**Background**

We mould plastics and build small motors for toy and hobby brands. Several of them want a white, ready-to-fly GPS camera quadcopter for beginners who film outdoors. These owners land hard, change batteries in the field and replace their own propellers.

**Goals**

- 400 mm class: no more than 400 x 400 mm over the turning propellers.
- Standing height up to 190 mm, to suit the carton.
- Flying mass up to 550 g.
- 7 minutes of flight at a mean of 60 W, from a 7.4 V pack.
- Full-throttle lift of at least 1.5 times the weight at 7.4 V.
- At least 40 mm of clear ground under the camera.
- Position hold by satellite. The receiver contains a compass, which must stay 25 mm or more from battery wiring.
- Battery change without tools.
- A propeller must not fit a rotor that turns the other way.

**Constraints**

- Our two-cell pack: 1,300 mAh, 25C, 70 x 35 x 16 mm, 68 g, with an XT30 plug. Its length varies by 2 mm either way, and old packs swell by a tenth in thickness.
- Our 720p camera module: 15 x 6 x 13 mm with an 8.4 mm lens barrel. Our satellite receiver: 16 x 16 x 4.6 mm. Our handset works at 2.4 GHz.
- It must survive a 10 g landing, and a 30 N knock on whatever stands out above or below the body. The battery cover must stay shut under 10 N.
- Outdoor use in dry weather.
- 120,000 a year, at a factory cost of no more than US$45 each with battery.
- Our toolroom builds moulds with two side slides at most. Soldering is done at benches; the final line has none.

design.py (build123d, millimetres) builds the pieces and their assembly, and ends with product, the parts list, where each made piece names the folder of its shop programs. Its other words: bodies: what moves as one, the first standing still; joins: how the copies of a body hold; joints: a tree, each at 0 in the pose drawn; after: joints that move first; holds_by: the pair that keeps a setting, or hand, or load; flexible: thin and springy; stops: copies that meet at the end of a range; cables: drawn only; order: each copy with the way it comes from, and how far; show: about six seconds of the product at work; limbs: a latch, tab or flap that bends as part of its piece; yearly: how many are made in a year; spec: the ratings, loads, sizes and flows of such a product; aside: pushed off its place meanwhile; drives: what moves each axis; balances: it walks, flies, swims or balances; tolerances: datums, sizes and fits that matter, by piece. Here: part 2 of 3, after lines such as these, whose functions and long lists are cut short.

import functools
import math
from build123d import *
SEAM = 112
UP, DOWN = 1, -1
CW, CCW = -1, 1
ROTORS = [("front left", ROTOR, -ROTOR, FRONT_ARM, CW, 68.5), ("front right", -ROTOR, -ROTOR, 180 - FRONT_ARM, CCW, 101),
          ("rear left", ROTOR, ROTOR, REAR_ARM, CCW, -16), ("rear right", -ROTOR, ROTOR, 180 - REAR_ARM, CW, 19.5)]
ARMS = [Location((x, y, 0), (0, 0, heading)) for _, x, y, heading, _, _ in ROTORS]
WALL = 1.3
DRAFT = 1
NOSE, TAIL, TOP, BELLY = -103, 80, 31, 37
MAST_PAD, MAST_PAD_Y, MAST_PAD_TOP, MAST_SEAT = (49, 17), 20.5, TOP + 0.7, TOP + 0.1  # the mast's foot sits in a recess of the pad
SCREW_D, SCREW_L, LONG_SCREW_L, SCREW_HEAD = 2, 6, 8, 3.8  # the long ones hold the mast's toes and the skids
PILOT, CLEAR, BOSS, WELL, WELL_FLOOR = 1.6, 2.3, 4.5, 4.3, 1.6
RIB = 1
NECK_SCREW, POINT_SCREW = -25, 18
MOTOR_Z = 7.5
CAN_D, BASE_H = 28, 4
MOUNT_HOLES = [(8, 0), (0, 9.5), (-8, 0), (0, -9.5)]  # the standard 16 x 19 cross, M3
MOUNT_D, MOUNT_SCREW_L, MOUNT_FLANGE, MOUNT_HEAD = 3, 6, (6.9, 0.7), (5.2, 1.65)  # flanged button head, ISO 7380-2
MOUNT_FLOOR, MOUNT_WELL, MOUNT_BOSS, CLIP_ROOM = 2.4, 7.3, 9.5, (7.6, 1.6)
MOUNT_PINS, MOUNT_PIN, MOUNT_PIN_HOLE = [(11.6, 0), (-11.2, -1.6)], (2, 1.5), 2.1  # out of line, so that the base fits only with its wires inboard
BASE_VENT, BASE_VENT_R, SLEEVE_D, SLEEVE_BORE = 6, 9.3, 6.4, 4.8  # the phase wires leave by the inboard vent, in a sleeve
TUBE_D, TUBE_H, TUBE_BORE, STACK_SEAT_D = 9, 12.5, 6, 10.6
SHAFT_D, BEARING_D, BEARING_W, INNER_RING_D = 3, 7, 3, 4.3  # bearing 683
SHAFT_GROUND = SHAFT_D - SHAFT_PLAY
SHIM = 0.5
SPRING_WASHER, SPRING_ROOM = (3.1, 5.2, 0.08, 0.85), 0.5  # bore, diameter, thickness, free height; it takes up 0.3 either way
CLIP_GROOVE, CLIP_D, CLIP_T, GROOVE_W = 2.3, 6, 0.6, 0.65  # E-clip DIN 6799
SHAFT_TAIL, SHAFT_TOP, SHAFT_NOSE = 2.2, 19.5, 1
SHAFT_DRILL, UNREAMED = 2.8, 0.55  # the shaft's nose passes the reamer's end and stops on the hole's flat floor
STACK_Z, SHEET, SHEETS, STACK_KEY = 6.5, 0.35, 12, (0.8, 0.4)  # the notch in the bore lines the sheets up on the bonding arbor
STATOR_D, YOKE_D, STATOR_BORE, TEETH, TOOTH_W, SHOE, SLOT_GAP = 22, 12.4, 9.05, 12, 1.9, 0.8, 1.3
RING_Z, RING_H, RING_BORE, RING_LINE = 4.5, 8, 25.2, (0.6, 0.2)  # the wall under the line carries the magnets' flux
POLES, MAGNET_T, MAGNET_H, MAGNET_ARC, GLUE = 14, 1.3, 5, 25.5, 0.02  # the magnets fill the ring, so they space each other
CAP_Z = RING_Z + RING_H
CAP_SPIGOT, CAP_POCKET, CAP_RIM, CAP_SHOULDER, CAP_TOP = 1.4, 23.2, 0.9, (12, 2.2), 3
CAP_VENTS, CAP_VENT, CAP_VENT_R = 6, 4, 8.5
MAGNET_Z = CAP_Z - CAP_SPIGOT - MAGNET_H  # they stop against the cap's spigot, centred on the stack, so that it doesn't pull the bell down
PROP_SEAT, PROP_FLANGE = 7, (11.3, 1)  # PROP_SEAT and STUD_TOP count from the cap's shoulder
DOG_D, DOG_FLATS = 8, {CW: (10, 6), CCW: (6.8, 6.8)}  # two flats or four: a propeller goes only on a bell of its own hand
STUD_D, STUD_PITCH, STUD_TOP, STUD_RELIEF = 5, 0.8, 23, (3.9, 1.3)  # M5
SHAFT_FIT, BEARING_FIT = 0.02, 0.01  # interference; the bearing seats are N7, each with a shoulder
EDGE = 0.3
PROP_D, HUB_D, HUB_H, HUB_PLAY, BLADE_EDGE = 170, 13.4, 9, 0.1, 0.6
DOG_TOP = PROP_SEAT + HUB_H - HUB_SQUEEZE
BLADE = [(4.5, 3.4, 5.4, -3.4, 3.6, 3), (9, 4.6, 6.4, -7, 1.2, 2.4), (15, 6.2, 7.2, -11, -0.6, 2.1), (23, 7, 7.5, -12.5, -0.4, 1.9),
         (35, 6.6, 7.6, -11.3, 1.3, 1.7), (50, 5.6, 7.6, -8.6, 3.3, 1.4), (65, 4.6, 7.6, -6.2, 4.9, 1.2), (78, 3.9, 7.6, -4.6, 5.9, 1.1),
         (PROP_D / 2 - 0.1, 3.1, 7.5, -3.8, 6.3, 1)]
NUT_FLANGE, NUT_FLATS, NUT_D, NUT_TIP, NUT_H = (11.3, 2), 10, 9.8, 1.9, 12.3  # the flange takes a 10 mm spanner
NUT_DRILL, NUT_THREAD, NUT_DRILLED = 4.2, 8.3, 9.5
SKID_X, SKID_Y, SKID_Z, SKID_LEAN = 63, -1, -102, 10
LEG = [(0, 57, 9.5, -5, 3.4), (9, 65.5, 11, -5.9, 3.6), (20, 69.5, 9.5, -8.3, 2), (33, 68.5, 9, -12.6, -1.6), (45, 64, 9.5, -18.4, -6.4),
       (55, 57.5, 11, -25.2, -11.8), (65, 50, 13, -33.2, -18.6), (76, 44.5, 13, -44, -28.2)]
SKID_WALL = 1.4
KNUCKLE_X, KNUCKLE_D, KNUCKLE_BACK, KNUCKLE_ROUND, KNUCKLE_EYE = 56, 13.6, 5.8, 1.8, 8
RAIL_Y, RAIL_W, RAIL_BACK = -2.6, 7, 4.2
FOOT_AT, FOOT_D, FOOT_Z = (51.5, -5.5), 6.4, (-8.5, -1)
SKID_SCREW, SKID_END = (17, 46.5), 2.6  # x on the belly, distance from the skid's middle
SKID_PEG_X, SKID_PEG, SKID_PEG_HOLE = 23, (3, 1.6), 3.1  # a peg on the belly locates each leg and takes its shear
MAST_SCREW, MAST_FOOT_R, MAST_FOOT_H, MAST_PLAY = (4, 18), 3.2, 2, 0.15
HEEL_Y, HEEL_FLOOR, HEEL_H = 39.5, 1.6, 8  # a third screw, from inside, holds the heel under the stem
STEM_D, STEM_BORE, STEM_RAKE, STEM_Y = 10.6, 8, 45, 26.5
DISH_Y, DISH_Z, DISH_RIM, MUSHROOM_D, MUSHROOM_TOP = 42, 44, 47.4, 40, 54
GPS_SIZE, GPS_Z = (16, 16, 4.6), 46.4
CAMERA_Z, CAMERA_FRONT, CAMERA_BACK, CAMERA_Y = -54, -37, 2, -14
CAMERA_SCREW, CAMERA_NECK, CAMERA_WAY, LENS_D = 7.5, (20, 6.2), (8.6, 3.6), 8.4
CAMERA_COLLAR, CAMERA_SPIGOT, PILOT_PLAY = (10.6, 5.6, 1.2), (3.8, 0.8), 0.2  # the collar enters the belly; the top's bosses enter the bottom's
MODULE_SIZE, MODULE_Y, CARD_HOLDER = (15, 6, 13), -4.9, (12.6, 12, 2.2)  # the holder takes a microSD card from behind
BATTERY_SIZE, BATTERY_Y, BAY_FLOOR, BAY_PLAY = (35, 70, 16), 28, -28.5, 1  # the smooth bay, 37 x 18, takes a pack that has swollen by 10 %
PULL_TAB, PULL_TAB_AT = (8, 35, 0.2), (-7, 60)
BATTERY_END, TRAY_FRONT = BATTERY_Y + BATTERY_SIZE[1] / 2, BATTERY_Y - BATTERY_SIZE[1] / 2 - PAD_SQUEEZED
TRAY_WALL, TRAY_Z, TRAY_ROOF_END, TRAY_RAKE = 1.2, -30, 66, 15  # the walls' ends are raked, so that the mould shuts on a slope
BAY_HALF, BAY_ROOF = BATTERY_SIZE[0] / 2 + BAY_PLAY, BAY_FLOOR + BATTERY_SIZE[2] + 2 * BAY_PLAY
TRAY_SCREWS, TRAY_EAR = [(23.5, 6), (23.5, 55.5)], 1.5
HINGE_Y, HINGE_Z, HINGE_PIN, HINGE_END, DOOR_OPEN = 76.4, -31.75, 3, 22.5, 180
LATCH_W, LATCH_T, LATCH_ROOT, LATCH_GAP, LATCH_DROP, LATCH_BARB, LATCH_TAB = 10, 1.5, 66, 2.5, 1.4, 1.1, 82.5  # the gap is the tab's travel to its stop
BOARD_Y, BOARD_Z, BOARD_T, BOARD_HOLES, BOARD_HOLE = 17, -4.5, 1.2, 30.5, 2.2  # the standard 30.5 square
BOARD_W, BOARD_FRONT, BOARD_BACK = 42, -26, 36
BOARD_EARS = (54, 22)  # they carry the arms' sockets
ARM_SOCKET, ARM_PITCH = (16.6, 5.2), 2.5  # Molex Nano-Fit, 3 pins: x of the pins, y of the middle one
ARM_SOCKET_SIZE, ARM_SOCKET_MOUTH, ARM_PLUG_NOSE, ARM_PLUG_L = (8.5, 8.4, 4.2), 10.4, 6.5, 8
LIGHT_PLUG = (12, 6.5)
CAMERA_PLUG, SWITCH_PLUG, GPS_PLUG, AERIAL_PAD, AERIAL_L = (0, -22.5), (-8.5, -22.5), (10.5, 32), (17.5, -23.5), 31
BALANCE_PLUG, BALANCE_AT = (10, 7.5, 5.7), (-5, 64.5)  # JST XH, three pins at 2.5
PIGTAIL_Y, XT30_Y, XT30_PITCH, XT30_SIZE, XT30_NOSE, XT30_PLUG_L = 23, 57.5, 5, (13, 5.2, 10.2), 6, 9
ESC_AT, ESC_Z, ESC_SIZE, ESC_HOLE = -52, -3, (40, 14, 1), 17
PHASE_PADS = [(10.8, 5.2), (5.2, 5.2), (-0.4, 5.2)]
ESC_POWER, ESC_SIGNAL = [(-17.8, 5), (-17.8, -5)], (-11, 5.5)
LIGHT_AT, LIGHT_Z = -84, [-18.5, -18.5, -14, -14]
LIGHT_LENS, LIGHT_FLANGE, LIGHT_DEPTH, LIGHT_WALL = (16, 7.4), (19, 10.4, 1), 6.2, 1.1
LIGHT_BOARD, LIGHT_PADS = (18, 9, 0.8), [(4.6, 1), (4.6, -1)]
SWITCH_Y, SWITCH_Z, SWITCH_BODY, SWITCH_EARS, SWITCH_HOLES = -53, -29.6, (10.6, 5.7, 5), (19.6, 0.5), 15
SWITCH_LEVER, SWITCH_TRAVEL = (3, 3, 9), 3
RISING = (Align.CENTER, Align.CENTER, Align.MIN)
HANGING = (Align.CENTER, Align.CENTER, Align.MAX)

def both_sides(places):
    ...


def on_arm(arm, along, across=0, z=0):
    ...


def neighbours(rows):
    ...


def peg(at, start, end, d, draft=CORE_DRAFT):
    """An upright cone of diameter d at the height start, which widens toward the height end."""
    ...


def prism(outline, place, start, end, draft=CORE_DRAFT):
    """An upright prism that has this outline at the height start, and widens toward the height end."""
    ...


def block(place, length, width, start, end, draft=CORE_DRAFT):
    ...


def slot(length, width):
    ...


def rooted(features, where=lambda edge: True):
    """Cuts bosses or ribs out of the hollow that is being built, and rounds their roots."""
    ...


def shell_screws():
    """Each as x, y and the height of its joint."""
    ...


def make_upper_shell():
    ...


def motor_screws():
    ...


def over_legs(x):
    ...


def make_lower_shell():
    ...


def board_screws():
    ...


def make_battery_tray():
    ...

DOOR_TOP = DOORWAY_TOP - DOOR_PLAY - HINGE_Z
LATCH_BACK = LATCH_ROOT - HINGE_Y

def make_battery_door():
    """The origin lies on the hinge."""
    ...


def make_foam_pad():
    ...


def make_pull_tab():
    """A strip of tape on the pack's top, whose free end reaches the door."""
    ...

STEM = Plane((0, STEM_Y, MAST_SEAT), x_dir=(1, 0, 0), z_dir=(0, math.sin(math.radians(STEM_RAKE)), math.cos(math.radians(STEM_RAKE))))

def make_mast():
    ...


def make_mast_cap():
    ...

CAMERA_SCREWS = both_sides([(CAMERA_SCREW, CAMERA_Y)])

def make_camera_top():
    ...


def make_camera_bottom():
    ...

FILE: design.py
def make_camera_module():
    with BuildPart() as module:
        with Locations((0, MODULE_Y, 0)):
            Box(*MODULE_SIZE)
        with Locations((0, CAMERA_BACK - 0.3, 0)):
            Box(*CARD_HOLDER, align=(Align.CENTER, Align.MAX, Align.CENTER))
            Box(11.2, 4, 0.9, mode=Mode.SUBTRACT)
        with BuildSketch(Plane.XZ.offset(-MODULE_Y)):
            Circle(LENS_D / 2)
        extrude(amount=MODULE_Y - CAMERA_FRONT + 0.3)
        with Locations(Plane.XZ.offset(-CAMERA_FRONT + 0.3)):
            Cone(2, LENS_D / 2 - 0.8, 1, align=HANGING, mode=Mode.SUBTRACT)
    return module.part


# ---------------------------------------------------------------- skid
SKID_BELLY = Plane(Vector(0, -BELLY - SKID_Z, SKID_SCREW[0] - SKID_X).rotate(Axis.X, SKID_LEAN), x_dir=(1, 0, 0), z_dir=Vector(0, 1, 0).rotate(Axis.X, SKID_LEAN))

SKID_HOLES = both_sides([(SKID_SCREW[1], 0, CLEAR), (SKID_SCREW[1], SKID_SCREW[0] - SKID_PEG_X, SKID_PEG_HOLE)])  # x and y on that plane, diameter


def channel(place, width, open_side, back):
    """A section with a rounded back, which runs on past its open side."""
    deep = back - open_side + 3
    wide, narrow, corner = width / 2 + 0.06, width / 2 + 0.06 - deep * 0.025, min(width * 0.36, 3.4)
    face = Face(Wire.make_polygon([(-wide, open_side - 3), (wide, open_side - 3), (narrow, back), (-narrow, back)]))
    return place * face.fillet_2d(corner, face.vertices().group_by(Axis.Y)[-1]).outer_wire()


def skid_core_side():
    """All that lies behind the skid's open side."""
    with BuildPart() as behind:
        with BuildSketch(Plane.YZ):
            with BuildLine():
                Spline(*[(y, z) for y, _, _, z, _ in LEG], tangents=[(1, 0), (1, -1)])
                Polyline((LEG[-1][0], LEG[-1][3]), (100, LEG[-1][3]), (100, -70), (-30, -70), (-30, LEG[0][3]), (0, LEG[0][3]))
            make_face()
        extrude(amount=100, both=True)
    return behind.part


@functools.cache
def skid_form(wall):
    sections = []
    for before, (y, x, width, open_side, back), after in neighbours(LEG):
        across, deep = (wall * math.hypot(1, (after[i] - before[i]) / (after[0] - before[0])) for i in (1, 4))
        sections.append(channel(Plane((x, y, 0), x_dir=(-1, 0, 0), z_dir=(0, 1, 0)), width - 2 * across, open_side - wall, back - deep))
    leg = Solid.make_loft(sections).split(SKID_BELLY.offset(-SKID_END * bool(wall)), keep=Keep.BOTTOM)
    open_side = LEG[0][3] - wall
    with BuildPart() as form:
        add(peg((KNUCKLE_X, 0), KNUCKLE_BACK - wall, open_side - 3.5, KNUCKLE_D - 0.4 - 2 * wall, DRAFT))
        fillet(form.edges().sort_by(Axis.Z)[-1], KNUCKLE_ROUND - wall)
        add(leg)
        if wall:
            for k, (before, (y, x, _, z, _), after) in enumerate(neighbours(LEG)[1:-2]):
                heading = math.degrees(math.atan2(before[1] - after[1], after[0] - before[0]))
                rooted(block(Location((x, y + 2), heading + 25 * (-1) ** k), 16, RIB, z - 0.5, 10))
        else:
            add(peg((KNUCKLE_X, 0), KNUCKLE_BACK + 1.1, KNUCKLE_BACK - 1, KNUCKLE_EYE, 15))
        mirror(about=Plane.YZ)
        rail = channel(Plane((-KNUCKLE_X, RAIL_Y, 0), x_dir=(0, 1, 0), z_dir=(1, 0, 0)), RAIL_W - 2 * wall, open_side, RAIL_BACK - wall)
        add(Solid.extrude(Face(rail), (2 * KNUCKLE_X, 0, 0)))
        if wall:
            rooted([block(Pos(x, RAIL_Y), RIB, RAIL_W, open_side, RAIL_BACK) for x in (-32, -11, 11, 32)])
            add([peg(at, FOOT_Z[0] - 2, KNUCKLE_BACK, FOOT_D) for at in both_sides([FOOT_AT])], mode=Mode.SUBTRACT)
    return form.part


def skid_feet():
    """Each foot, drafted both ways from the open side, and the hole that cores it."""
    r, bore = FOOT_D / 2, FOOT_D - 2 * SKID_WALL - 0.4
    with BuildPart() as foot:
        turned((0, FOOT_Z[0]), (r - 0.6, FOOT_Z[0]), (r - 0.06, FOOT_Z[0] + 0.6), (r, LEG[0][3]), (r - 0.08, FOOT_Z[1]), (0, FOOT_Z[1]))
    places = both_sides([FOOT_AT])
    return [Pos(*at) * foot.part for at in places], [peg(at, FOOT_Z[1] - SKID_WALL, FOOT_Z[0] - 1, bore, DRAFT) for at in places]


@functools.cache
def make_skid():
    outside, room, behind, (feet, holes) = skid_form(0), skid_form(SKID_WALL), skid_core_side(), skid_feet()
    with BuildPart() as skid:
        add(outside)
        add(behind, mode=Mode.SUBTRACT)
        add(room, mode=Mode.SUBTRACT)
        add(feet)
        add(holes, mode=Mode.SUBTRACT)
        with BuildSketch(SKID_BELLY):
            for *at, d in SKID_HOLES:
                with Locations(tuple(at)):
                    Circle(d / 2)
        extrude(amount=-SKID_END, mode=Mode.SUBTRACT)
    return skid.part


# ---------------------------------------------------------------- propeller and nut
@functools.cache
def blade():
    sections, land = [], Vector(0, 0, BLADE_EDGE / 2)
    for r, lead_y, lead_z, trail_y, trail_z, thick in BLADE:
        lead, trail = Vector(r, lead_y, lead_z), Vector(r, trail_y, trail_z)
        crest = lead + (trail - lead) * 0.4 + Vector(0, 0, thick) - land
        sections.append(Wire([Edge.make_spline([lead + land, crest, trail + land], parameters=[0, 0.5, 1]), Edge.make_line(trail + land, trail - land),
                              Edge.make_line(trail - land, lead - land), Edge.make_line(lead - land, lead + land)]))
    return Solid.make_loft(sections)


def dog(hand, play=0.0):
    """The section of the bell's dog, whose flats drive the hub"""
    with BuildSketch(mode=Mode.PRIVATE) as section:
        Circle((DOG_D + play) / 2)
        Rectangle(*(across + play for across in DOG_FLATS[hand]), mode=Mode.INTERSECT)
    return section.face()


@functools.cache
def propeller(hand):
    bore = prism(dog(hand, HUB_PLAY), Pos(), HUB_H, 0, 0.5)
    with BuildPart() as part:
        add([peg((0, 0), end, HUB_H / 2, HUB_D - 0.2, 1.3) for end in (0, HUB_H)])
        with PolarLocations(0, 2):
            add(blade())
        add(bore, mode=Mode.SUBTRACT)
        if hand == CW:
            mirror(about=Plane.XZ, mode=Mode.REPLACE)
    return part.part


def make_propeller_ccw():
    return propeller(CCW)


def make_propeller_cw():
    return propeller(CW)


NUT_SHOULDER = (NUT_TIP * math.cos(math.radians(30)), NUT_H - NUT_TIP / 2)
NUT_FLANK = 17  # radius of the ogive


def make_cone_nut():
    flange, high = NUT_FLANGE
    with BuildPart() as nut:
        with BuildSketch(Plane.XZ):
            with BuildLine():
                Polyline((0, NUT_H), (0, 0), (flange / 2 - EDGE, 0), (flange / 2, EDGE), (flange / 2, high - EDGE), (NUT_D / 2, high + EDGE))
                RadiusArc((NUT_D / 2, high + EDGE), NUT_SHOULDER, -NUT_FLANK)
                RadiusArc(NUT_SHOULDER, (0, NUT_H), -NUT_TIP)
            make_face()
        revolve(axis=Axis.Z)
        with BuildSketch():
            RegularPolygon(NUT_FLATS / 2, 6, major_radius=False)
        extrude(amount=NUT_H, mode=Mode.INTERSECT)
        Cylinder(STUD_D / 2, NUT_THREAD, align=RISING, mode=Mode.SUBTRACT)
        Cylinder(NUT_DRILL / 2, NUT_DRILLED, align=RISING, mode=Mode.SUBTRACT)
        with Locations((0, 0, NUT_DRILLED)):
            Cone(NUT_DRILL / 2, 0, NUT_DRILL * 0.3, align=RISING, mode=Mode.SUBTRACT)
    return nut.part


# ---------------------------------------------------------------- motor
def turned(*profile):
    """Revolves a list of (radius, height) about z, into the part that is being built."""
    with BuildSketch(Plane.XZ, mode=Mode.PRIVATE) as half:
        Polygon(*profile, align=None)
    return revolve(half.sketch, axis=Axis.Z)


def make_motor_base():
    r, tube, seat, bore = CAN_D / 2, TUBE_D / 2, (BEARING_D - BEARING_FIT) / 2, TUBE_BORE / 2
    with BuildPart() as base:
        turned((seat + 0.2, 0), (r - EDGE, 0), (r, EDGE), (r, BASE_H - EDGE), (r - EDGE, BASE_H), (STACK_SEAT_D / 2, BASE_H), (STACK_SEAT_D / 2, STACK_Z), (tube, STACK_Z),
               (tube, TUBE_H - EDGE), (tube - EDGE, TUBE_H), (seat + 0.2, TUBE_H), (seat, TUBE_H - 0.2), (seat, TUBE_H - BEARING_W), (bore, TUBE_H - BEARING_W),
               (bore, BEARING_W), (seat, BEARING_W), (seat, 0.2))
        with BuildSketch():
            with Locations(*MOUNT_HOLES):
                Circle(MOUNT_D / 2)
            with Locations(*MOUNT_PINS):
                Circle(MOUNT_PIN_HOLE / 2)
            with PolarLocations(BASE_VENT_R, 4, 45):
                Circle(BASE_VENT / 2)
        extrude(amount=BASE_H, mode=Mode.SUBTRACT)
    return base.part


def make_lamination():
    with BuildPart() as lamination:
        with BuildSketch():
            Circle(STATOR_D / 2)
            Circle(STATOR_D / 2 - SHOE, mode=Mode.SUBTRACT)
            with PolarLocations(STATOR_D / 2, TEETH, 180 / TEETH):
                Rectangle(3, SLOT_GAP, mode=Mode.SUBTRACT)
            with PolarLocations((STATOR_D - SHOE) / 4, TEETH):
                Rectangle((STATOR_D - SHOE) / 2, TOOTH_W)
            Circle(YOKE_D / 2)
            Circle(STATOR_BORE / 2, mode=Mode.SUBTRACT)
            Rectangle(STATOR_BORE / 2 + STACK_KEY[1], STACK_KEY[0], align=(Align.MIN, Align.CENTER), mode=Mode.SUBTRACT)
        extrude(amount=SHEET)
    return lamination.part


def make_winding():
    """Twelve coils and the ring of their cross-overs. The origin lies under the stack."""
    stack = SHEETS * SHEET
    with BuildPart() as coil:
        for radius, build in ((YOKE_D / 2 + 0.4, 0.7), (STATOR_D / 2 - SHOE - 0.4, 1.35)):
            with BuildSketch(Plane((radius, 0, stack / 2), x_dir=(0, 1, 0), z_dir=(1, 0, 0))):
                RectangleRounded(TOOTH_W + 2 * build, stack + 2 * build + 0.4, build + 0.3)
        loft()
        with Locations((0, 0, stack / 2)):
            Box(STATOR_D, TOOTH_W, stack, mode=Mode.SUBTRACT)
    with BuildPart() as winding:
        with PolarLocations(0, TEETH):
            add(coil.part)
        turned((7.2, -1.7), (8.2, -1.7), (8.2, -0.8), (7.2, -0.8))
    return winding.part


def make_flux_ring():
    r, bore, (wide, deep) = CAN_D / 2, RING_BORE / 2, RING_LINE
    with BuildPart() as ring:
        turned((bore, 0), (r - 0.2, 0), (r, 0.2), (r, (RING_H - wide) / 2), (r - deep, (RING_H - wide) / 2), (r - deep, (RING_H + wide) / 2), (r, (RING_H + wide) / 2),
               (r, RING_H - 0.2), (r - 0.2, RING_H), (bore, RING_H))
    return ring.part


def make_magnet():
    with BuildPart() as magnet:
        with BuildSketch(Plane.XZ):
            with Locations((RING_BORE / 2 - GLUE, 0)):
                Rectangle(MAGNET_T, MAGNET_H, align=(Align.MAX, Align.MIN))
        revolve(axis=Axis.Z, revolution_arc=MAGNET_ARC)
    return magnet.part


def bell_cap(hand):
    """The origin lies in the shoulder that meets the flux ring."""
    r, spigot, stud, bore, deep = CAN_D / 2, RING_BORE / 2 - GLUE, STUD_D / 2, (SHAFT_GROUND - SHAFT_FIT) / 2, SHAFT_TOP - CAP_Z
    boss, flange, under, neck, relief = DOG_D / 2, PROP_FLANGE[0] / 2, PROP_SEAT - PROP_FLANGE[1], STUD_RELIEF[0] / 2, DOG_TOP + STUD_RELIEF[1]
    with BuildPart() as cap:
        turned((0, deep), (SHAFT_DRILL / 2, deep), (SHAFT_DRILL / 2, deep - UNREAMED), (bore, deep - UNREAMED), (bore, SPRING_ROOM + EDGE), (bore + EDGE, SPRING_ROOM),
               (CAP_POCKET / 2, SPRING_ROOM), (CAP_POCKET / 2, -CAP_SPIGOT), (spigot - EDGE, -CAP_SPIGOT), (spigot, EDGE - CAP_SPIGOT), (spigot, 0),
               (r, 0), (r, CAP_RIM), CAP_SHOULDER, (flange, CAP_TOP), (boss, CAP_TOP), (boss, under), (flange, under), (flange, PROP_SEAT),
               (boss, PROP_SEAT), (boss, DOG_TOP - EDGE), (boss - EDGE, DOG_TOP), (neck, DOG_TOP), (neck, relief), (stud, relief),
               (stud, STUD_TOP - 0.6), (stud - 0.6, STUD_TOP), (0, STUD_TOP))
        with BuildSketch(Plane.XY.offset(PROP_SEAT)):
            Circle(DOG_D)
            Rectangle(*DOG_FLATS[hand], mode=Mode.SUBTRACT)
        extrude(amount=HUB_H, mode=Mode.SUBTRACT)
        with BuildSketch():
            with PolarLocations(CAP_VENT_R, CAP_VENTS):
                Circle(CAP_VENT / 2)
        extrude(amount=CAP_TOP, mode=Mode.SUBTRACT)
    return cap.part


def make_bell_cap_cw():
    return bell_cap(CW)


def make_bell_cap_ccw():
    return bell_cap(CCW)


GROOVE_Z = -SHIM - CLIP_T  # the spring washer draws this flank of the groove against the clip


def make_motor_shaft():
    r, groove = SHAFT_GROUND / 2, CLIP_GROOVE / 2
    with BuildPart() as shaft:
        turned((0, -SHAFT_TAIL), (r - EDGE, -SHAFT_TAIL), (r, EDGE - SHAFT_TAIL), (r, GROOVE_Z), (groove, GROOVE_Z), (groove, GROOVE_Z + GROOVE_W), (r, GROOVE_Z + GROOVE_W),
               (r, SHAFT_TOP - SHAFT_NOSE), (r - EDGE, SHAFT_TOP), (0, SHAFT_TOP))
    return shaft.part


def make_inner_ring():
    with BuildPart() as ring:
        turned((SHAFT_D / 2, 0), (INNER_RING_D / 2, 0), (INNER_RING_D / 2, BEARING_W), (SHAFT_D / 2, BEARING_W))
    return ring.part


def make_outer_ring():
    r, shield, race = BEARING_D / 2, INNER_RING_D / 2 + 0.05, BEARING_D / 2 - 0.65
    with BuildPart() as ring:
        turned((race, 0), (r, 0), (r, BEARING_W), (race, BEARING_W), (race, BEARING_W - 0.3), (shield, BEARING_W - 0.3), (shield, 0.3), (race, 0.3))
    return ring.part


def make_shim():
    with BuildPart() as shim:
        turned((SHAFT_D / 2 + 0.02, 0), (2.25, 0), (2.25, SHIM), (SHAFT_D / 2 + 0.02, SHIM))
    return shim.part


def make_spring_washer():
    """Curved, and drawn at its free height: the cap presses it down to SPRING_ROOM, with 2 N."""
    bore, d, thick, high = SPRING_WASHER
    bend = (d ** 2 / 4 + (high - thick) ** 2) / (2 * (high - thick))
    with BuildPart() as washer:
        with BuildSketch(Plane.XZ), Locations((0, bend)):
            Circle(bend)
            Circle(bend - thick, mode=Mode.SUBTRACT)
        extrude(amount=d, both=True)
        Cylinder(d / 2, 2 * high, align=RISING, mode=Mode.INTERSECT)
        Cylinder(bore / 2, 2 * high, align=RISING, mode=Mode.SUBTRACT)
    return washer.part


def make_e_clip():
    with BuildPart() as clip:
        with BuildSketch():
            Circle(CLIP_D / 2)
            Circle(CLIP_GROOVE / 2, mode=Mode.SUBTRACT)
            Polygon((0, -0.97), (CLIP_D / 2, -1.1), (CLIP_D / 2, 1.1), (0, 0.97), align=None, mode=Mode.SUBTRACT)
        extrude(amount=CLIP_T)
    return clip.part


# ---------------------------------------------------------------- boards, lights and bought units
def make_control_board():
    with BuildPart() as board:
        with BuildSketch() as outline:
            with Locations((0, (BOARD_FRONT + BOARD_BACK) / 2)):
                Rectangle(BOARD_W, BOARD_BACK - BOARD_FRONT)
            Rectangle(*BOARD_EARS)
            fillet(outline.vertices(), 2)
            with GridLocations(BOARD_HOLES, BOARD_HOLES, 2, 2):
                Circle(BOARD_HOLE / 2, mode=Mode.SUBTRACT)
        extrude(amount=BOARD_T)
    return board.part


def make_speed_controller():
    with BuildPart() as board:
        with BuildSketch():
            RectangleRounded(*ESC_SIZE[:2], 1)
            with GridLocations(2 * ESC_HOLE, 0, 2, 1):
                Circle(BOARD_HOLE / 2, mode=Mode.SUBTRACT)
        extrude(amount=ESC_SIZE[2])
    return board.part


def make_light_board():
    with BuildPart() as board:
        with BuildSketch():
            RectangleRounded(*LIGHT_BOARD[:2], 3)
        extrude(amount=LIGHT_BOARD[2])
    return board.part


@functools.cache
def lens_form(wall):
    with BuildPart() as form:
        add(prism(slot(LIGHT_LENS[0] - 0.4 - 2 * wall, LIGHT_LENS[1] - 0.4 - 2 * wall), Pos(), wall - LIGHT_DEPTH, LIGHT_FLANGE[2], 1.4))
        fillet(form.edges().group_by(Axis.Z)[0], 2.6 - wall)
        if not wall:
            add(prism(slot(*LIGHT_FLANGE[:2]), Pos(), 0, LIGHT_FLANGE[2]))
    return form.part


def make_light_lens():
    outside, hollow = lens_form(0), lens_form(LIGHT_WALL)
    with BuildPart() as lens:
        add(outside)
        add(hollow, mode=Mode.SUBTRACT)
    return lens.part


def make_battery():
    with BuildPart() as battery:
        Box(*BATTERY_SIZE, align=RISING)
        fillet(battery.edges().filter_by(Axis.Y), 2.5)
    return battery.part


def make_power_socket():
    """XT30 for a lead, on its edge. The origin lies under its mouth, which faces +x."""
    long, thick, high = XT30_SIZE
    with BuildPart() as socket:
        Box(long, thick, high, align=(Align.MAX, Align.CENTER, Align.MIN))
        with Locations((0, 0, high / 2)):
            Box(2 * XT30_NOSE, thick - 1.4, high - 1.4, mode=Mode.SUBTRACT)
    return socket.part


def make_power_plug():
    _, thick, high = XT30_SIZE
    with BuildPart() as plug:
        with Locations((0, 0, high / 2)):
            Box(XT30_NOSE, thick - 1.4, high - 1.4, align=(Align.MAX, Align.CENTER, Align.CENTER))
            Box(XT30_PLUG_L, thick, high, align=(Align.MIN, Align.CENTER, Align.CENTER))
        chamfer(plug.edges().filter_by(Axis.X).group_by(Axis.Z)[-1], 1.2)
    return plug.part


def make_arm_socket():
    """Nano-Fit header. The origin lies on the board under its mouth, which faces +x; a rib keys it, and the plug's latch hooks behind its ramp."""
    long, wide, high = ARM_SOCKET_SIZE
    with BuildPart() as socket:
        Box(long, wide, high, align=(Align.MAX, Align.CENTER, Align.MIN))
        with Locations((0, 0, high / 2)):
            Box(2 * ARM_PLUG_NOSE, wide - 1.2, high - 1.2, mode=Mode.SUBTRACT)
        with Locations((0, ARM_PITCH / 2, 0)):
            Box(ARM_PLUG_NOSE, 0.5, 1.4, align=(Align.MAX, Align.CENTER, Align.MIN))
        with BuildSketch(Plane.XZ):
            Polygon((-3, high), (-1, high), (-3, high + 0.7), align=None)
        extrude(amount=1.2, both=True)
    return socket.part


def make_arm_plug():
    _, wide, high = ARM_SOCKET_SIZE
    with BuildPart() as plug:
        with Locations((0, 0, high / 2)):
            Box(ARM_PLUG_NOSE, wide - 1.2, high - 1.2, align=(Align.MAX, Align.CENTER, Align.CENTER))
            Box(ARM_PLUG_L, wide, high, align=(Align.MIN, Align.CENTER, Align.CENTER))
        with Locations((0, ARM_PITCH / 2, 0)):
            Box(ARM_PLUG_NOSE, 0.6, 1.5, align=(Align.MAX, Align.CENTER, Align.MIN), mode=Mode.SUBTRACT)
        with BuildSketch(Plane.XZ):
            Polygon(*((x, high + z) for x, z in ((3, 0), (3, 0.9), (ARM_PLUG_L - 1, 1.4), (ARM_PLUG_L - 1, 2.2), (-4.4, 1.6), (-4.4, 0.3), (-3.1, 0.3), (-3.1, 0.9), (2, 0.9), (2, 0))), align=None)
        extrude(amount=1.5, both=True)
    return plug.part


def make_balance_plug():
    with BuildPart() as plug:
        Box(*BALANCE_PLUG, align=RISING)
        with Locations((0, -BALANCE_PLUG[1] / 2, BALANCE_PLUG[2] / 2)), GridLocations(2.5, 0, 3, 1):
            Box(1, 6, 1, mode=Mode.SUBTRACT)
    return plug.part


def make_gps_receiver():
    with BuildPart() as receiver:
        Box(*GPS_SIZE[:2], 2.4, align=RISING)
        Box(GPS_SIZE[0] - 1, GPS_SIZE[1] - 1, GPS_SIZE[2], align=RISING)
    return receiver.part


def make_aerial():
    """A quarter wave of stiff wire. The origin lies where it enters the board."""
    with BuildPart() as aerial:
        with BuildLine():
            FilletPolyline((0, 0, 0), (0, 0, 4), (0, 4 - AERIAL_L, 4), radius=2)
        with BuildSketch():
            Circle(0.45)
        sweep()
    return aerial.part


def make_lead_sleeve():
    with BuildPart() as sleeve:
        turned((SLEEVE_BORE / 2, 0), (SLEEVE_D / 2, 0), (SLEEVE_D / 2, BASE_H + 0.5), (SLEEVE_BORE / 2, BASE_H + 0.5))
    return sleeve.part


def make_switch_body():
    with BuildPart() as body:
        Box(*SWITCH_BODY, align=RISING)
        Box(SWITCH_EARS[0], SWITCH_BODY[1], SWITCH_EARS[1], align=RISING)
        with GridLocations(SWITCH_HOLES, 0, 2, 1):
            Hole(CLEAR / 2)
        Box(SWITCH_LEVER[0] + SWITCH_TRAVEL, SWITCH_LEVER[1] + 0.2, 2, align=RISING, mode=Mode.SUBTRACT)
        with Locations(*[(x, 0, SWITCH_BODY[2]) for x in (-SWITCH_TRAVEL, 0, SWITCH_TRAVEL)]):
            Box(0.5, 1.6, 3, align=RISING)
    return body.part


def make_switch_lever():
    with BuildPart() as lever:
        with Locations((0, 0, 1.95)):
            Box(*SWITCH_LEVER[:2], SWITCH_LEVER[2] + 1.95, align=HANGING)
    return lever.part


def pan_head_screw(d, length, head, high, tip, point):
    with BuildPart() as screw:
        turned((0, -length), (tip / 2, -length), (d / 2, point - length), (d / 2, 0), (head / 2, 0), (head / 2, high * 0.5), (head * 0.32, high), (0, high))
        with Locations((0, 0, high)):
            for turn in (0, 90):
                Box(head * 0.52, head * 0.13, high * 0.6, rotation=(0, 0, turn), align=HANGING, mode=Mode.SUBTRACT)
    return screw.part


def make_tapping_screw():
    return pan_head_screw(SCREW_D, SCREW_L, SCREW_HEAD, 1.66, 0.4, 1.6)


def make_long_tapping_screw():
    return pan_head_screw(SCREW_D, LONG_SCREW_L, SCREW_HEAD, 1.66, 0.4, 1.6)


def make_motor_screw():
    r, (flange, thick), (head, high) = MOUNT_D / 2, MOUNT_FLANGE, MOUNT_HEAD
    with BuildPart() as screw:
        with BuildSketch(Plane.XZ):
            with BuildLine():
                Polyline((r, high), (0, high), (0, -MOUNT_SCREW_L), (r - EDGE, -MOUNT_SCREW_L), (r, EDGE - MOUNT_SCREW_L), (r, 0), (flange / 2, 0), (flange / 2, thick), (head / 2, thick))
                RadiusArc((head / 2, thick), (r, high), -MOUNT_D)
            make_face()
        revolve(axis=Axis.Z)
        with BuildSketch(Plane.XY.offset(high)):
            RegularPolygon(1, 6, major_radius=False)
        extrude(amount=-1.1, mode=Mode.SUBTRACT)
    return screw.part


# ---------------------------------------------------------------- places
AIR = Pos(0, 0, SEAM)
FLIP = Rot(180, 0, 0)
MOTORS = [AIR * arm * Pos(0, 0, MOTOR_Z) for arm in ARMS]
BELLS = [Location((x, y, SEAM + MOTOR_Z), (0, 0, blades)) for _, x, y, _, _, blades in ROTORS]
HANDS = {hand: [bell for bell, rotor in zip(BELLS, ROTORS) if rotor[4] == hand] for hand in (CW, CCW)}
ESCS = [AIR * arm * Pos(ESC_AT, 0, ESC_Z) for arm in ARMS]
LIGHTS = [AIR * arm * Pos(LIGHT_AT, 0, z) for arm, z in zip(ARMS, LIGHT_Z)]
SKIDS = [AIR * Location((side * SKID_X, SKID_Y, SKID_Z), (0, 0, side * 90)) * Rot(90 - SKID_LEAN, 0, 0) for side in (1, -1)]
BOARD = AIR * Pos(0, BOARD_Y, BOARD_Z)
# the mouth of each arm's socket: an ear has one for its front and one for its rear arm
ARM_SOCKETS = [BOARD * Location((math.copysign(ARM_SOCKET[0] + ARM_SOCKET_MOUTH, x), math.copysign(ARM_SOCKET[1], y), BOARD_T), (0, 0, 180 * (x < 0))) for _, x, y, *_ in ROTORS]

XT30_AT = AIR * Pos((XT30_SIZE[0] - XT30_PLUG_L) / 2, XT30_Y, BAY_ROOF + TRAY_WALL)
CAMERA_AT = AIR * Pos(0, 0, CAMERA_Z)
SWITCH = AIR * Pos(0, SWITCH_Y, SWITCH_Z)
LEAD_WAY = Vector(BASE_VENT_R, 0).rotate(Axis.Z, 135)
BATTERY_MIDDLE = BAY_FLOOR + BATTERY_SIZE[2] / 2


def screws(places, z, way=DOWN):
    """Where screws sit whose heads bear so far above these places and whose tips point this way."""
    return [AIR * Pos(Vector(at)) * Pos(0, 0, z) * (FLIP if way == UP else Pos()) for at in places]


if __name__ == "__main__":
    screw, long_screw, motor_screw, skid = make_tapping_screw(), make_long_tapping_screw(), make_motor_screw(), make_skid()
    base, lamination, winding, ring, magnet = make_motor_base(), make_lamination(), make_winding(), make_flux_ring(), make_magnet()
    cw_cap, ccw_cap, washer, arm_socket, arm_plug = make_bell_cap_cw(), make_bell_cap_ccw(), make_spring_washer(), make_arm_socket(), make_arm_plug()
    shaft, inner, outer, shim, clip, nut = make_motor_shaft(), make_inner_ring(), make_outer_ring(), make_shim(), make_e_clip(), make_cone_nut()
    cw, ccw, esc, light, lens = make_propeller_cw(), make_propeller_ccw(), make_speed_controller(), make_light_board(), make_light_lens()
    sleeve, bearings = make_lead_sleeve(), (0, TUBE_H - BEARING_W)
    assembly = Compound(children=[
        AIR * make_lower_shell(),  # Lower shell-1
        AIR * make_upper_shell(),  # Upper shell-1
        AIR * make_mast(),  # Mast-1
        AIR * Pos(0, DISH_Y, DISH_RIM) * make_mast_cap(),  # Mast cap-1
        AIR * Location((0, DISH_Y, GPS_Z), (0, 0, 45)) * make_gps_receiver(),  # GPS receiver-1
        *[place * skid for place in SKIDS],  # Skid
        CAMERA_AT * make_camera_top(),  # Camera top-1
        CAMERA_AT * make_camera_bottom(),  # Camera bottom-1
        CAMERA_AT * make_camera_module(),  # Camera module-1
        AIR * make_battery_tray(),  # Battery tray-1
        AIR * Pos(0, HINGE_Y, HINGE_Z) * make_battery_door(),  # Battery door-1
        AIR * Pos(0, BATTERY_Y, BAY_FLOOR) * make_battery(),  # Battery-1
        AIR * Pos(*PULL_TAB_AT, BAY_FLOOR + BATTERY_SIZE[2]) * make_pull_tab(),  # Pull tab-1
        AIR * Pos(0, TRAY_FRONT, BATTERY_MIDDLE) * Rot(-90, 0, 0) * make_foam_pad(),  # Foam pad-1
        BOARD * make_control_board(),  # Control board-1
        *[place * arm_socket for place in ARM_SOCKETS],  # Arm socket
        *[place * arm_plug for place in ARM_SOCKETS],  # Arm plug
        XT30_AT * make_power_socket(),  # Power socket-1
        XT30_AT * make_power_plug(),  # Power plug-1
        AIR * Pos(*BALANCE_AT, BAY_ROOF + TRAY_WALL) * make_balance_plug(),  # Balance plug-1
        BOARD * Pos(*AERIAL_PAD, BOARD_T) * make_aerial(),  # Aerial-1
        SWITCH * make_switch_body(),  # Switch body-1
        SWITCH * Pos(SWITCH_TRAVEL / 2, 0, 0) * make_switch_lever(),  # Switch lever-1
        *[place * esc for place in ESCS],  # Speed controller
        *[place * lens for place in LIGHTS],  # Light lens
        *[place * Pos(0, 0, LIGHT_FLANGE[2] + LIGHT_BOARD[2]) * FLIP * light for place in LIGHTS],  # Light board
        *[place * base for place in MOTORS],  # Motor base
        *[place * Pos(0, 0, STACK_Z + k * SHEET) * lamination for place in MOTORS for k in range(SHEETS)],  # Lamination
        *[place * Pos(0, 0, STACK_Z) * winding for place in MOTORS],  # Winding
        *[place * Pos(LEAD_WAY) * sleeve for place in MOTORS],  # Lead sleeve
        *[place * Pos(0, 0, z) * outer for place in MOTORS for z in bearings],  # Bearing outer ring
        *[place * Pos(0, 0, z) * inner for place in BELLS for z in bearings],  # Bearing inner ring
        *[place * shaft for place in BELLS],  # Motor shaft
        *[place * Pos(0, 0, TUBE_H) * washer for place in BELLS],  # Spring washer
        *[place * Pos(0, 0, -SHIM) * shim for place in BELLS],  # Shim
        *[place * Pos(0, 0, GROOVE_Z) * clip for place in BELLS],  # Shaft clip
        *[place * Pos(0, 0, RING_Z) * ring for place in BELLS],  # Flux ring
        *[place * Location((0, 0, MAGNET_Z), (0, 0, k * 360 / POLES)) * magnet for place in BELLS for k in range(POLES)],  # Magnet
        *[place * Pos(0, 0, CAP_Z) * cw_cap for place in HANDS[CW]],  # Bell cap CW
        *[place * Pos(0, 0, CAP_Z) * ccw_cap for place in HANDS[CCW]],  # Bell cap CCW
        *[place * Pos(0, 0, CAP_Z + PROP_SEAT) * cw for place in HANDS[CW]],  # Propeller CW
        *[place * Pos(0, 0, CAP_Z + PROP_SEAT) * ccw for place in HANDS[CCW]],  # Propeller CCW
        *[place * Pos(0, 0, CAP_Z + DOG_TOP) * nut for place in HANDS[CW]],  # Cone nut CW
        *[place * Pos(0, 0, CAP_Z + DOG_TOP) * nut for place in HANDS[CCW]],  # Cone nut CCW
        *[place * motor_screw for place in screws(motor_screws(), MOTOR_Z - MOUNT_FLOOR, UP)],  # Motor screw
        *[place * screw for place in screws(shell_screws(), -WELL_FLOOR, UP)],  # Shell screw
        *[place * screw for place in screws([on_arm(arm, POINT_SCREW) for arm in ARMS], WELL_FLOOR)],  # Pod screw
        *[place * long_screw for place in screws(over_legs(SKID_SCREW[0]), -BELLY - SKID_END, UP)],  # Skid screw
        *[place * long_screw for place in screws(both_sides([MAST_SCREW]), MAST_SEAT + MAST_FOOT_H)],  # Mast screw
        *[place * screw for place in screws([(0, HEEL_Y)], MAST_SEAT - HEEL_FLOOR, UP)],  # Heel screw
        *[place * screw for place in screws(both_sides(TRAY_SCREWS), TRAY_Z + TRAY_EAR)],  # Tray screw
        *[place * screw for place in screws(board_screws(), BOARD_Z + BOARD_T)],  # Board screw
        *[place * Pos(x, 0, ESC_SIZE[2]) * screw for place in ESCS for x in (-ESC_HOLE, ESC_HOLE)],  # Controller screw
        *[SWITCH * Pos(side * SWITCH_HOLES / 2, 0, SWITCH_EARS[1]) * screw for side in (1, -1)],  # Switch screw
        *[place * screw for place in screws(CAMERA_SCREWS, -BELLY + WALL) + screws(CAMERA_SCREWS, CAMERA_Z - CAMERA_SPIGOT[1] - WELL_FLOOR, UP)],  # Camera screw
    ])

# ---------------------------------------------------------------- product
def copies(piece, first, last):
    return [f"{piece}-{k}" for k in range(first, last + 1)]


def of_rotor(piece, k, each=1):
    """The copies of a piece that belong to rotor k."""
    return copies(piece, k * each + 1, (k + 1) * each)


def handed(piece, k):
    hand = ROTORS[k][4]
    return f"{piece} {'CW' if hand == CW else 'CCW'}-{sum(rotor[4] == hand for rotor in ROTORS[:k + 1])}"


def rotor_body(k):
    return [*(handed(piece, k) for piece in ("Bell cap", "Propeller", "Cone nut")), *of_rotor("Flux ring", k), *of_rotor("Magnet", k, POLES),
            *of_rotor("Motor shaft", k), *of_rotor("Bearing inner ring", k, 2), *of_rotor("Spring washer", k), *of_rotor("Shim", k), *of_rotor("Shaft clip", k)]


def arm_joins(k):
    n, cap, sheets = k + 1, handed("Bell cap", k), of_rotor("Lamination", k, SHEETS)
    return [*([*pair, "glue"] for pair in zip(sheets, sheets[1:])), *([sheet, f"Motor base-{n}", "glue"] for sheet in sheets),
            [f"Winding-{n}", sheets[0], "tie"],  # wound on all twelve teeth, over an epoxy coat on the bonded stack that isn't drawn
            [f"Lead sleeve-{n}", f"Motor base-{n}", "press"],  # and shut in between the winding and the tower's pillars
            *([ring, f"Motor base-{n}", "press"] for ring in of_rotor("Bearing outer ring", k, 2)),
            [f"Motor shaft-{n}", cap, "press"], [f"Flux ring-{n}", cap, "glue"], *([magnet, f"Flux ring-{n}", "glue"] for magnet in of_rotor("Magnet", k, POLES)),
            [f"Light lens-{n}", "Lower shell-1", "glue"], [f"Light board-{n}", f"Light lens-{n}", "glue"],
            [f"Arm socket-{n}", "Control board-1", "solder"], [f"Arm plug-{n}", f"Arm socket-{n}", "snap"]]


def put(names, way=(0, 0, 1), travel=60):
    return {"put": [names] if isinstance(names, str) else names, "from": list(way), "travel": travel}


BELOW = (0, 0, -1)


def motor_order(k):
    n, blades = k + 1, math.radians(ROTORS[k][5])
    (low_out, high_out), (low_in, high_in) = (of_rotor(piece, k, 2) for piece in ("Bearing outer ring", "Bearing inner ring"))
    bell = [{"put": [handed("Bell cap", k)]}, put(f"Motor shaft-{n}", BELOW, 30), put(f"Flux ring-{n}", BELOW, 30),
            *(put(of_rotor("Magnet", k, POLES)[pole::2], BELOW, 30) for pole in (0, 1))]  # the north poles from a comb, then the south poles between them
    first, *sheets = of_rotor("Lamination", k, SHEETS)
    stator = [{"put": [first]}, *(put(sheet, travel=10) for sheet in sheets), {"put": [f"Winding-{n}"], "in_place": "wound"}]
    # The bell's shaft slides through the upper bearing. The lower bearing slides over it, and is seated by a punch on its outer ring
    motor = [{"put": [f"Motor base-{n}"]}, put(f"@stator {n}", travel=20), put(f"Lead sleeve-{n}", BELOW, 20), put([high_out, high_in], travel=20),
             put(f"Spring washer-{n}", travel=20), put(f"@bell {n}", travel=30), put([low_out, low_in], BELOW, 20), put(f"Shim-{n}", BELOW, 20),
             put(f"Shaft clip-{n}", (-math.cos(blades), -math.sin(blades), 0), 25)]
    return [{"group": f"bell {n}", "steps": bell}, {"group": f"stator {n}", "steps": stator}, {"group": f"motor {n}", "steps": motor}]


def lead(d, colour, *points):
    """A cable on the airframe, through points given as (place, x, y, z, direction)."""
    return {"d": d, "finish": f"{colour} plastic", "through": [["airframe", list((place * Pos(x, y, z)).position), list(Plane(place).from_local_coords(Vector(way).normalized()) - place.position)]
                                                             for place, x, y, z, way in points]}


def beside(lane, place, x, y, z, way):
    """A cable's point, moved so far to the left of its direction."""
    left = Vector(-way[1], way[0]).normalized() * lane
    return place, x + left.X, y + left.Y, z, way


RISE, FALL, INBOARD, OUTBOARD, FORWARD, AFT = (0, 0, 1), BELOW, (-1, 0, 0), (1, 0, 0), (0, -1, 0), (0, 1, 0)
PLUG_TOP = BOARD_T + 4.3
ESC_TOP = ESC_SIZE[2]


def arm_cables(k):
    arm, esc, side, end = AIR * ARMS[k], ESCS[k], math.copysign(1, ROTORS[k][1]), math.copysign(1, ROTORS[k][2])
    cables = []
    for (x, y), lane, colour in zip(PHASE_PADS, (0, -1.3, 1.3), ("yellow", "red", "black")):
        outlet = (MOTORS[k], LEAD_WAY.X, LEAD_WAY.Y + 0.4 + lane)
        cables.append(lead(1.2, colour, (*outlet, STACK_Z - 1.6, FALL), (*outlet, -0.6, FALL), (arm, -11.5, 7.2 + lane, 2, INBOARD),
                           (arm, NECK_SCREW, 4.6 + lane, 2, INBOARD), (esc, x + 4.2, y + lane, ESC_TOP + 4.2, INBOARD), (esc, x, y, ESC_TOP, FALL)))
    waist = [(AIR, side * 43.5, 3.3, -1, FORWARD), (AIR, side * 35, -30, 1, FORWARD)] if end < 0 else []
    for pin, (x, y), d, high, colour in zip((1, 0, -1), (ESC_POWER[0], ESC_SIGNAL, ESC_POWER[1]), (1.6, 1.2, 1.6), (5.5, 7.3, 5.5), ("red", "white", "black")):
        cables.append(lead(d, colour, (ARM_SOCKETS[k], ARM_PLUG_L, pin * ARM_PITCH, ARM_SOCKET_SIZE[2] / 2, OUTBOARD), *(beside(pin * ARM_PITCH, *point) for point in waist),
                           (esc, -36, pin * 4, ESC_TOP + high - 1, OUTBOARD), (esc, x - high, y, ESC_TOP + high, OUTBOARD), (esc, x, y, ESC_TOP, FALL)))
    plug = (side * LIGHT_PLUG[0], end * LIGHT_PLUG[1])
    hull, heading = ((side * 13, -28, -2), (0, 1, 0.3)) if end < 0 else ((side * 38, 33, 0), (-side, 0, 0.4))
    for (x, y), colour in zip(LIGHT_PADS, ("red", "black")):
        pin = plug[0] + end * math.copysign(0.5, -y)
        cables.append(lead(0.8, colour, (LIGHTS[k], x, -y, LIGHT_FLANGE[2] + LIGHT_BOARD[2], RISE), (LIGHTS[k], x - 6, -y, 8, INBOARD), (AIR, *(Vector(hull) + (0, 0, y)), heading),
                           (BOARD, pin + side * (end + 1), plug[1] + end * 3.5, PLUG_TOP + 3.5, (-side * (end + 1) / 2, -end, 0)), (BOARD, pin, plug[1], PLUG_TOP, FALL)))
    return cables


def battery_cables():
    """The pack's leads, 45 long, and the board's pigtail, some 80 long: they are drawn out of the doorway to be plugged, and then tucked in over the tray."""
    outlet, roof, bend = BAY_FLOOR + BATTERY_SIZE[2] - 1.6, BAY_ROOF + TRAY_WALL, 7.7
    upper, lower = (XT30_SIZE[2] / 2 + s * XT30_PITCH / 2 for s in (1, -1))

    def into_pack(start, x, radius):
        end = Vector(x, start.Y, outlet)
        down, behind = (end - start).normalized(), Vector(0, radius, 0)
        return [(AIR, *start, AFT), (AIR, *(start + behind + down * radius), down), (AIR, *(end + behind - down * radius), down), (AIR, *end, FORWARD), (AIR, x, BATTERY_END, outlet, FORWARD)]
    turn, back = XT30_AT.position.X + XT30_PLUG_L + bend, XT30_AT.position.X - XT30_SIZE[0] - 8.3
    cables = [lead(2.4, colour, (XT30_AT, XT30_PLUG_L, 0, z, OUTBOARD), (AIR, turn, XT30_Y + bend, roof + z, AFT), *into_pack(Vector(turn, TRAY_ROOF_END + 2, roof + z), x, bend))
              for z, x, colour in ((upper, -1, "red"), (lower, 4, "black"))]
    cables.append(lead(1.6, "white", *into_pack(Vector(*BALANCE_AT, roof) + Vector(0, *BALANCE_PLUG[1:]) / 2, -14.5, 5.2)))
    for x, z, high, colour, descent in ((-XT30_PITCH / 2, upper, 7.5, "red", [(AIR, back, 43, 7.5, AFT), (AIR, back, 51.6, 4.2, (0, 1, -1))]),
                                        (XT30_PITCH / 2, lower, 11, "black", [(AIR, back, 48.5, 10.6, AFT), (AIR, back, XT30_Y, 1.6, FALL)])):
        loop, y = (x - back) / 2, BOARD_Y + PIGTAIL_Y - 9
        cables.append(lead(2.4, colour, (BOARD, x, PIGTAIL_Y, BOARD_T, RISE), (AIR, x, y, high - 1.5, (0, -1, 0.15)), (AIR, x - loop, y - loop, high, INBOARD), (AIR, back, y, high, AFT),
                           *descent, (XT30_AT, -XT30_SIZE[0], 0, z, OUTBOARD)))
    return cables


def hull_cables():
    down_the_stem = tuple(-STEM.z_dir)
    return [lead(1.4, "grey", (CAMERA_AT, 0, MODULE_Y - MODULE_SIZE[1] / 2, 5.3, FORWARD), (CAMERA_AT, 0, CAMERA_Y - 0.2, 11.3, RISE), (AIR, 0, CAMERA_Y - 0.6, -BELLY + 1, (0, -0.3, 1)),
                 (AIR, 0, -17, -28.5, RISE), (AIR, 0, -16.5, 0, RISE), (AIR, 0, -10.5, 6, AFT), (BOARD, *CAMERA_PLUG, PLUG_TOP, FALL)),
            *(lead(0.8, "red", (SWITCH, x, 0, SWITCH_BODY[2] + 3, RISE), (AIR, x - 4, -30, -5, (-0.2, 1, 0.8)), (BOARD, SWITCH_PLUG[0] + pin, SWITCH_PLUG[1] - 5, PLUG_TOP + 4, AFT),
                   (BOARD, SWITCH_PLUG[0] + pin, SWITCH_PLUG[1], PLUG_TOP, FALL)) for x, pin in ((0, 0), (SWITCH_TRAVEL, -1))),
            lead(2, "black", (AIR, 0, STEM_Y + GPS_Z - MAST_SEAT, GPS_Z, down_the_stem), (AIR, 0, STEM_Y + 2, MAST_SEAT + 1.5, down_the_stem), (AIR, 0, STEM_Y - 1.5, 24, FALL),
                 (AIR, -7, 14, 15, (-0.4, -1, -0.2)), (AIR, 2, 3, 14, (1, 0, 0)), (AIR, 12, 14, 13, AFT), (AIR, 12, 40, 10, (0, 1, -0.1)),  # slack, to lift the upper shell and unplug it
                 (BOARD, *GPS_PLUG, PLUG_TOP, FALL))]


def made(folder, material, finish, **more):
    return {"folder": folder, "material": material, "finish": finish, **more}


def rotor_thread(male, hand):
    """The flats drive the propeller, and the nut is held by its preload on the dog's end. Clockwise rotors have left-hand threads, so that run-up never backs a nut off."""
    start, end = (DOG_TOP + STUD_RELIEF[1], STUD_TOP) if male else (0, NUT_THREAD)
    return [{"male": male, "d": STUD_D, "pitch": STUD_PITCH, "left": hand == CW, "from": [0, 0, start], "to": [0, 0, end]}]


WHITE, ALUMINIUM = "#f1f1f6 plastic", "aluminium 6061-T6"
TAPPING, LONG_TAPPING = ({"bought": f"TAPPING {SCREW_D}x{length}"} for length in (SCREW_L, LONG_SCREW_L))
SLIDE_SWITCH = "slide switch SS-12F15 with mounting ears, SPDT, 50 V 0.5 A, lever 9"
XT30 = "XT30 power connector for leads, 30 A"
NANO_FIT = "Molex Nano-Fit connector, 3 pins at 2.5, keyed and latched, 8 A"
FOUR = range(len(ROTORS))
LATCH_PRESSED = -8
DOOR_DOWN = {"Battery door-1": [0, 70, -45]}


def spin(turns):
    return {name: hand * 360 * turn for (name, _, _, _, hand, _), turn in zip(ROTORS, turns)}


product = {
    "name": "Camera quadcopter, 400 mm",
    "yearly": 120000,  # 10,000 a month
    "pieces": {
        "Lower shell": made("lower_shell", "ABS", WHITE),
        "Upper shell": made("upper_shell", "ABS", WHITE),
        "Mast": made("mast", "ABS", WHITE),
        "Mast cap": made("mast_cap", "ABS", WHITE),
        "Skid": made("skid", "ABS", WHITE),
        "Camera top": made("camera_top", "ABS", WHITE),
        "Camera bottom": made("camera_bottom", "ABS", WHITE),
        "Battery tray": made("battery_tray", "ABS", WHITE),
        "Battery door": made("battery_door", "ABS", WHITE),
        "Foam pad": made("foam_pad", "foam", "dark grey foam"),
        "Light lens": made("light_lens", "PC", "clear"),
        "Propeller CW": made("propeller_cw", "PP", WHITE),
        "Propeller CCW": made("propeller_ccw", "PP", WHITE),
        "Cone nut CW": made("cone_nut_cw", ALUMINIUM, "black anodised", threads=rotor_thread(False, CW)),
        "Cone nut CCW": made("cone_nut_ccw", ALUMINIUM, "aluminium", threads=rotor_thread(False, CCW)),
        "Bell cap CW": made("bell_cap_cw", ALUMINIUM, "black anodised", threads=rotor_thread(True, CW)),
        "Bell cap CCW": made("bell_cap_ccw", ALUMINIUM, "black anodised", threads=rotor_thread(True, CCW)),
        "Motor base": made("motor_base", ALUMINIUM, "black anodised"),
        "Lamination": made("lamination", "electrical steel M270-35A", "steel"),
        "Flux ring": made("flux_ring", "mild steel S235", "blackened steel"),
        "Motor shaft": made("motor_shaft", "stainless steel 420", "stainless steel"),
        "Control board": made("control_board", "FR4", "green"),
        "Speed controller": made("speed_controller", "FR4", "green"),
        "Light board": made("light_board", "FR4", "white"),
        "Winding": {"bought": "enamelled copper wire 0.4, three-phase motor winding of 12 coils of 18 turns in delta, 8.4 V 6.1 A", "material": "copper", "finish": "copper", "grams": 4.3},
        "Magnet": {"bought": "NdFeB arc magnet N45SH, R12.6 x 1.3 x 5, 25.5 degrees", "material": "NdFeB", "finish": "nickel", "grams": 0.26},
        "Bearing outer ring": {"bought": "BEARING 683"},
        "Bearing inner ring": {"bought": "BEARING 683"},
        "Shim": {"bought": "shim ring 3 x 4.5 x 0.5, brass", "material": "brass", "finish": "brass", "grams": 0.04},
        "Spring washer": {"bought": "curved spring washer 3.1 x 5.2 x 0.08, free height 0.85", "material": "spring steel", "finish": "blackened steel", "grams": 0.01, "flexible": True},
        "Shaft clip": {"bought": f"DIN6799 {CLIP_GROOVE}"},
        "Battery": {"bought": "lithium polymer battery 2S 7.4 V 1300 mAh 25C with thermistor and short-circuit protection at 50 A, 70 x 35 x 16", "material": "lithium polymer", "finish": "#2456b0 plastic", "grams": 68},
        "Pull tab": {"bought": "PET tape 8 x 35 x 0.2, self-adhesive over half its length", "material": "PET", "finish": "white plastic", "grams": 0.1, "flexible": True},
        "Arm socket": {"bought": NANO_FIT + ", right-angled header", "material": "PA6", "finish": "black plastic", "grams": 0.5},
        "Arm plug": {"bought": NANO_FIT + ", plug", "material": "PA6", "finish": "black plastic", "grams": 0.5},
        "Power socket": {"bought": XT30 + ", the aircraft's half", "material": "PA6", "finish": "yellow plastic", "grams": 1.3},
        "Power plug": {"bought": XT30 + ", the battery's half", "material": "PA6", "finish": "yellow plastic", "grams": 1.5},
        "Balance plug": {"bought": "JST XH plug, 3 pins", "material": "PA6", "finish": "white plastic", "grams": 0.3},
        "Camera module": {"bought": "HD camera module 720p with card slot, 3.3 V 0.6 W", "material": "PC", "finish": "black plastic", "grams": 5},
        "GPS receiver": {"bought": "GPS receiver module with three-axis compass (I2C) and patch antenna 16 x 16, 3.3 V 0.1 W", "material": "ceramic", "finish": "#b89a78 plastic", "grams": 4},
        "Aerial": {"bought": "wire aerial 2.4 GHz, 0.9 x 31, insulated copper", "material": "copper", "finish": "white plastic", "grams": 0.1},
        "Lead sleeve": {"bought": "silicone sleeve 6.4 x 0.8, a grommet for the phase wires", "material": "silicone", "finish": "black rubber", "grams": 0.08},
        "Switch body": {"bought": SLIDE_SWITCH, "material": "zinc steel", "finish": "zinc steel", "grams": 0.9},
        "Switch lever": {"bought": SLIDE_SWITCH, "material": "pom", "finish": "black plastic", "grams": 0.1},
        # Set dry, at 0.25 N m: 420 N, which the flange spreads on the ABS at 14 MPa. No liquid locker may touch the shell
        "Motor screw": {"bought": f"flanged button head screw M{MOUNT_D} x {MOUNT_SCREW_L} with a dry nylon locking patch", "material": "steel", "finish": "blackened steel", "grams": 0.6,
                        "threads": [{"male": True, "d": MOUNT_D, "pitch": 0.5, "from": [0, 0, 0], "to": [0, 0, -MOUNT_SCREW_L]}]},
        **{f"{place} screw": TAPPING for place in ("Shell", "Pod", "Heel", "Tray", "Board", "Controller", "Switch", "Camera")},
        "Skid screw": LONG_TAPPING,
        "Mast screw": {**LONG_TAPPING, "finish": "blackened steel"},
    },
    "bodies": {"airframe": ["Lower shell-1"], **{f"{ROTORS[k][0]} rotor": rotor_body(k) for k in FOUR}, "door": ["Battery door-1"], "switch lever": ["Switch lever-1"]},
    "joins": [*(join for k in FOUR for join in arm_joins(k)), ["Mast cap-1", "Mast-1", "snap"], ["GPS receiver-1", "Mast-1", "glue"],
              ["Foam pad-1", "Battery tray-1", "glue"], ["Aerial-1", "Control board-1", "solder"], ["Pull tab-1", "Battery-1", "glue"],
              ["Battery-1", "Lower shell-1", "rests"],  # only while the door is open; shut, the door presses it against the pad
              ["Power plug-1", "Power socket-1", "press"],  # plugged in by hand and held by its sprung contacts
              *([part, "Battery tray-1", "rests"] for part in ("Power socket-1", "Balance plug-1"))],  # they hang on their leads and are tucked in over the tray
    "joints": [*({"name": name, "type": "hinge", "on": "airframe", "moves": f"{name} rotor", "at": [x, y, SEAM + MOTOR_Z + STACK_Z], "axis": [0, 0, 1]} for name, x, y, *_ in ROTORS),
               {"name": "door", "type": "hinge", "on": "airframe", "moves": "door", "at": [0, HINGE_Y, SEAM + HINGE_Z], "axis": [-1, 0, 0], "range": [0, DOOR_OPEN],
                "after": {"latch": LATCH_PRESSED}, "holds_by": ["Battery door-1", "Upper shell-1"]},
               {"name": "switch", "type": "slide", "on": "airframe", "moves": "switch lever", "at": list(SWITCH.position), "axis": [-1, 0, 0], "range": [0, SWITCH_TRAVEL],
                "holds_by": ["Switch lever-1", "Switch body-1"]}],
    "limbs": [{"name": "latch", "of": "Battery door-1", "at": [0, LATCH_ROOT + LATCH_T + 0.3, SEAM + HINGE_Z + DOOR_TOP - LATCH_DROP - LATCH_T / 2], "axis": [1, 0, 0], "range": [LATCH_PRESSED, 0],
               "box": [[-LATCH_W / 2 - 0.5, LATCH_BACK + LATCH_T + 0.3, DOOR_TOP - LATCH_DROP - LATCH_T - 0.3], [LATCH_W / 2 + 0.5, LATCH_TAB - HINGE_Y + 1, DOOR_TOP + 2]]}],
    "stops": [{"joint": "door", "at": 0, "between": ["Battery door-1", "Upper shell-1"]}, {"joint": "door", "at": DOOR_OPEN, "between": ["Battery door-1", "Lower shell-1"]},
              *({"joint": "switch", "at": end, "between": ["Switch lever-1", "Switch body-1"]} for end in (0, SWITCH_TRAVEL))],
    # 1500 rpm per volt is 6.4 mN m per ampere, and 0.255 ohm lie in a motor's loop, with its share of the pack's. It hovers at 6700 rpm
    # Full throttle on a fresh pack, 8.4 V, is 10300 rpm, 6.1 A and 11 N of lift in all; on 7.4 V it is 9200 rpm, 4.9 A and 9 N, twice its weight
    "drives": [{"joint": ROTORS[k][0], "by": [f"Winding-{k + 1}", f"Flux ring-{k + 1}"], "rated": 0.02, "peak": 0.037, "speed": 10300 * 6, "brake": False} for k in FOUR],
    "balances": True,
    # Ground centreless to this band, the shaft is never tight in a bearing's bore (ISO 492, normal class), and always tight in the bell
    "tolerances": {"Motor shaft": {"features": [{"at": [SHAFT_GROUND / 2, 0, TUBE_H / 2], "size": "js5"}]}},
    # CELL   battery, 7.4 V (8.4 V when fresh), 8 A in hover, 25 A at most: 16 AWG, XT30 and a pigtail to the control board, and there through a 40 A fuse to the main transistors
    # VBAT   behind the main transistors: 20 AWG and a plug for each speed controller, and the regulator. The belly switch carries only their gate's 0.1 mA
    # 3V3    regulator on the control board, 0.3 A: processor, gyro, barometer, radio, camera (grey lead), receiver and compass (black lead up the mast, with the I2C bus)
    # Motor  three half bridges with gate drivers on its speed controller, 6.1 A, by three 24 AWG phase wires; its throttle and its sense of rotation come by the white wire
    # Light  VBAT, 17 mA, by a red and a black wire to a plug; the processor flashes the front and the rear pair for arming, satellite lock and low battery
    # Stop   the belly switch cuts everything, and so does pulling the XT30 behind the door; there is no brake
    # The balance (3 cores), camera (4) and receiver leads (6) are drawn as one cable each, and the JST SH plugs on the board are left out
    # All wires are soldered on the bench, each motor's to its speed controller; inside the shell they are only plugged. A bead of adhesive that isn't drawn relieves each joint
    "cables": [*(cable for k in FOUR for cable in arm_cables(k)), *battery_cables(), *hull_cables()],
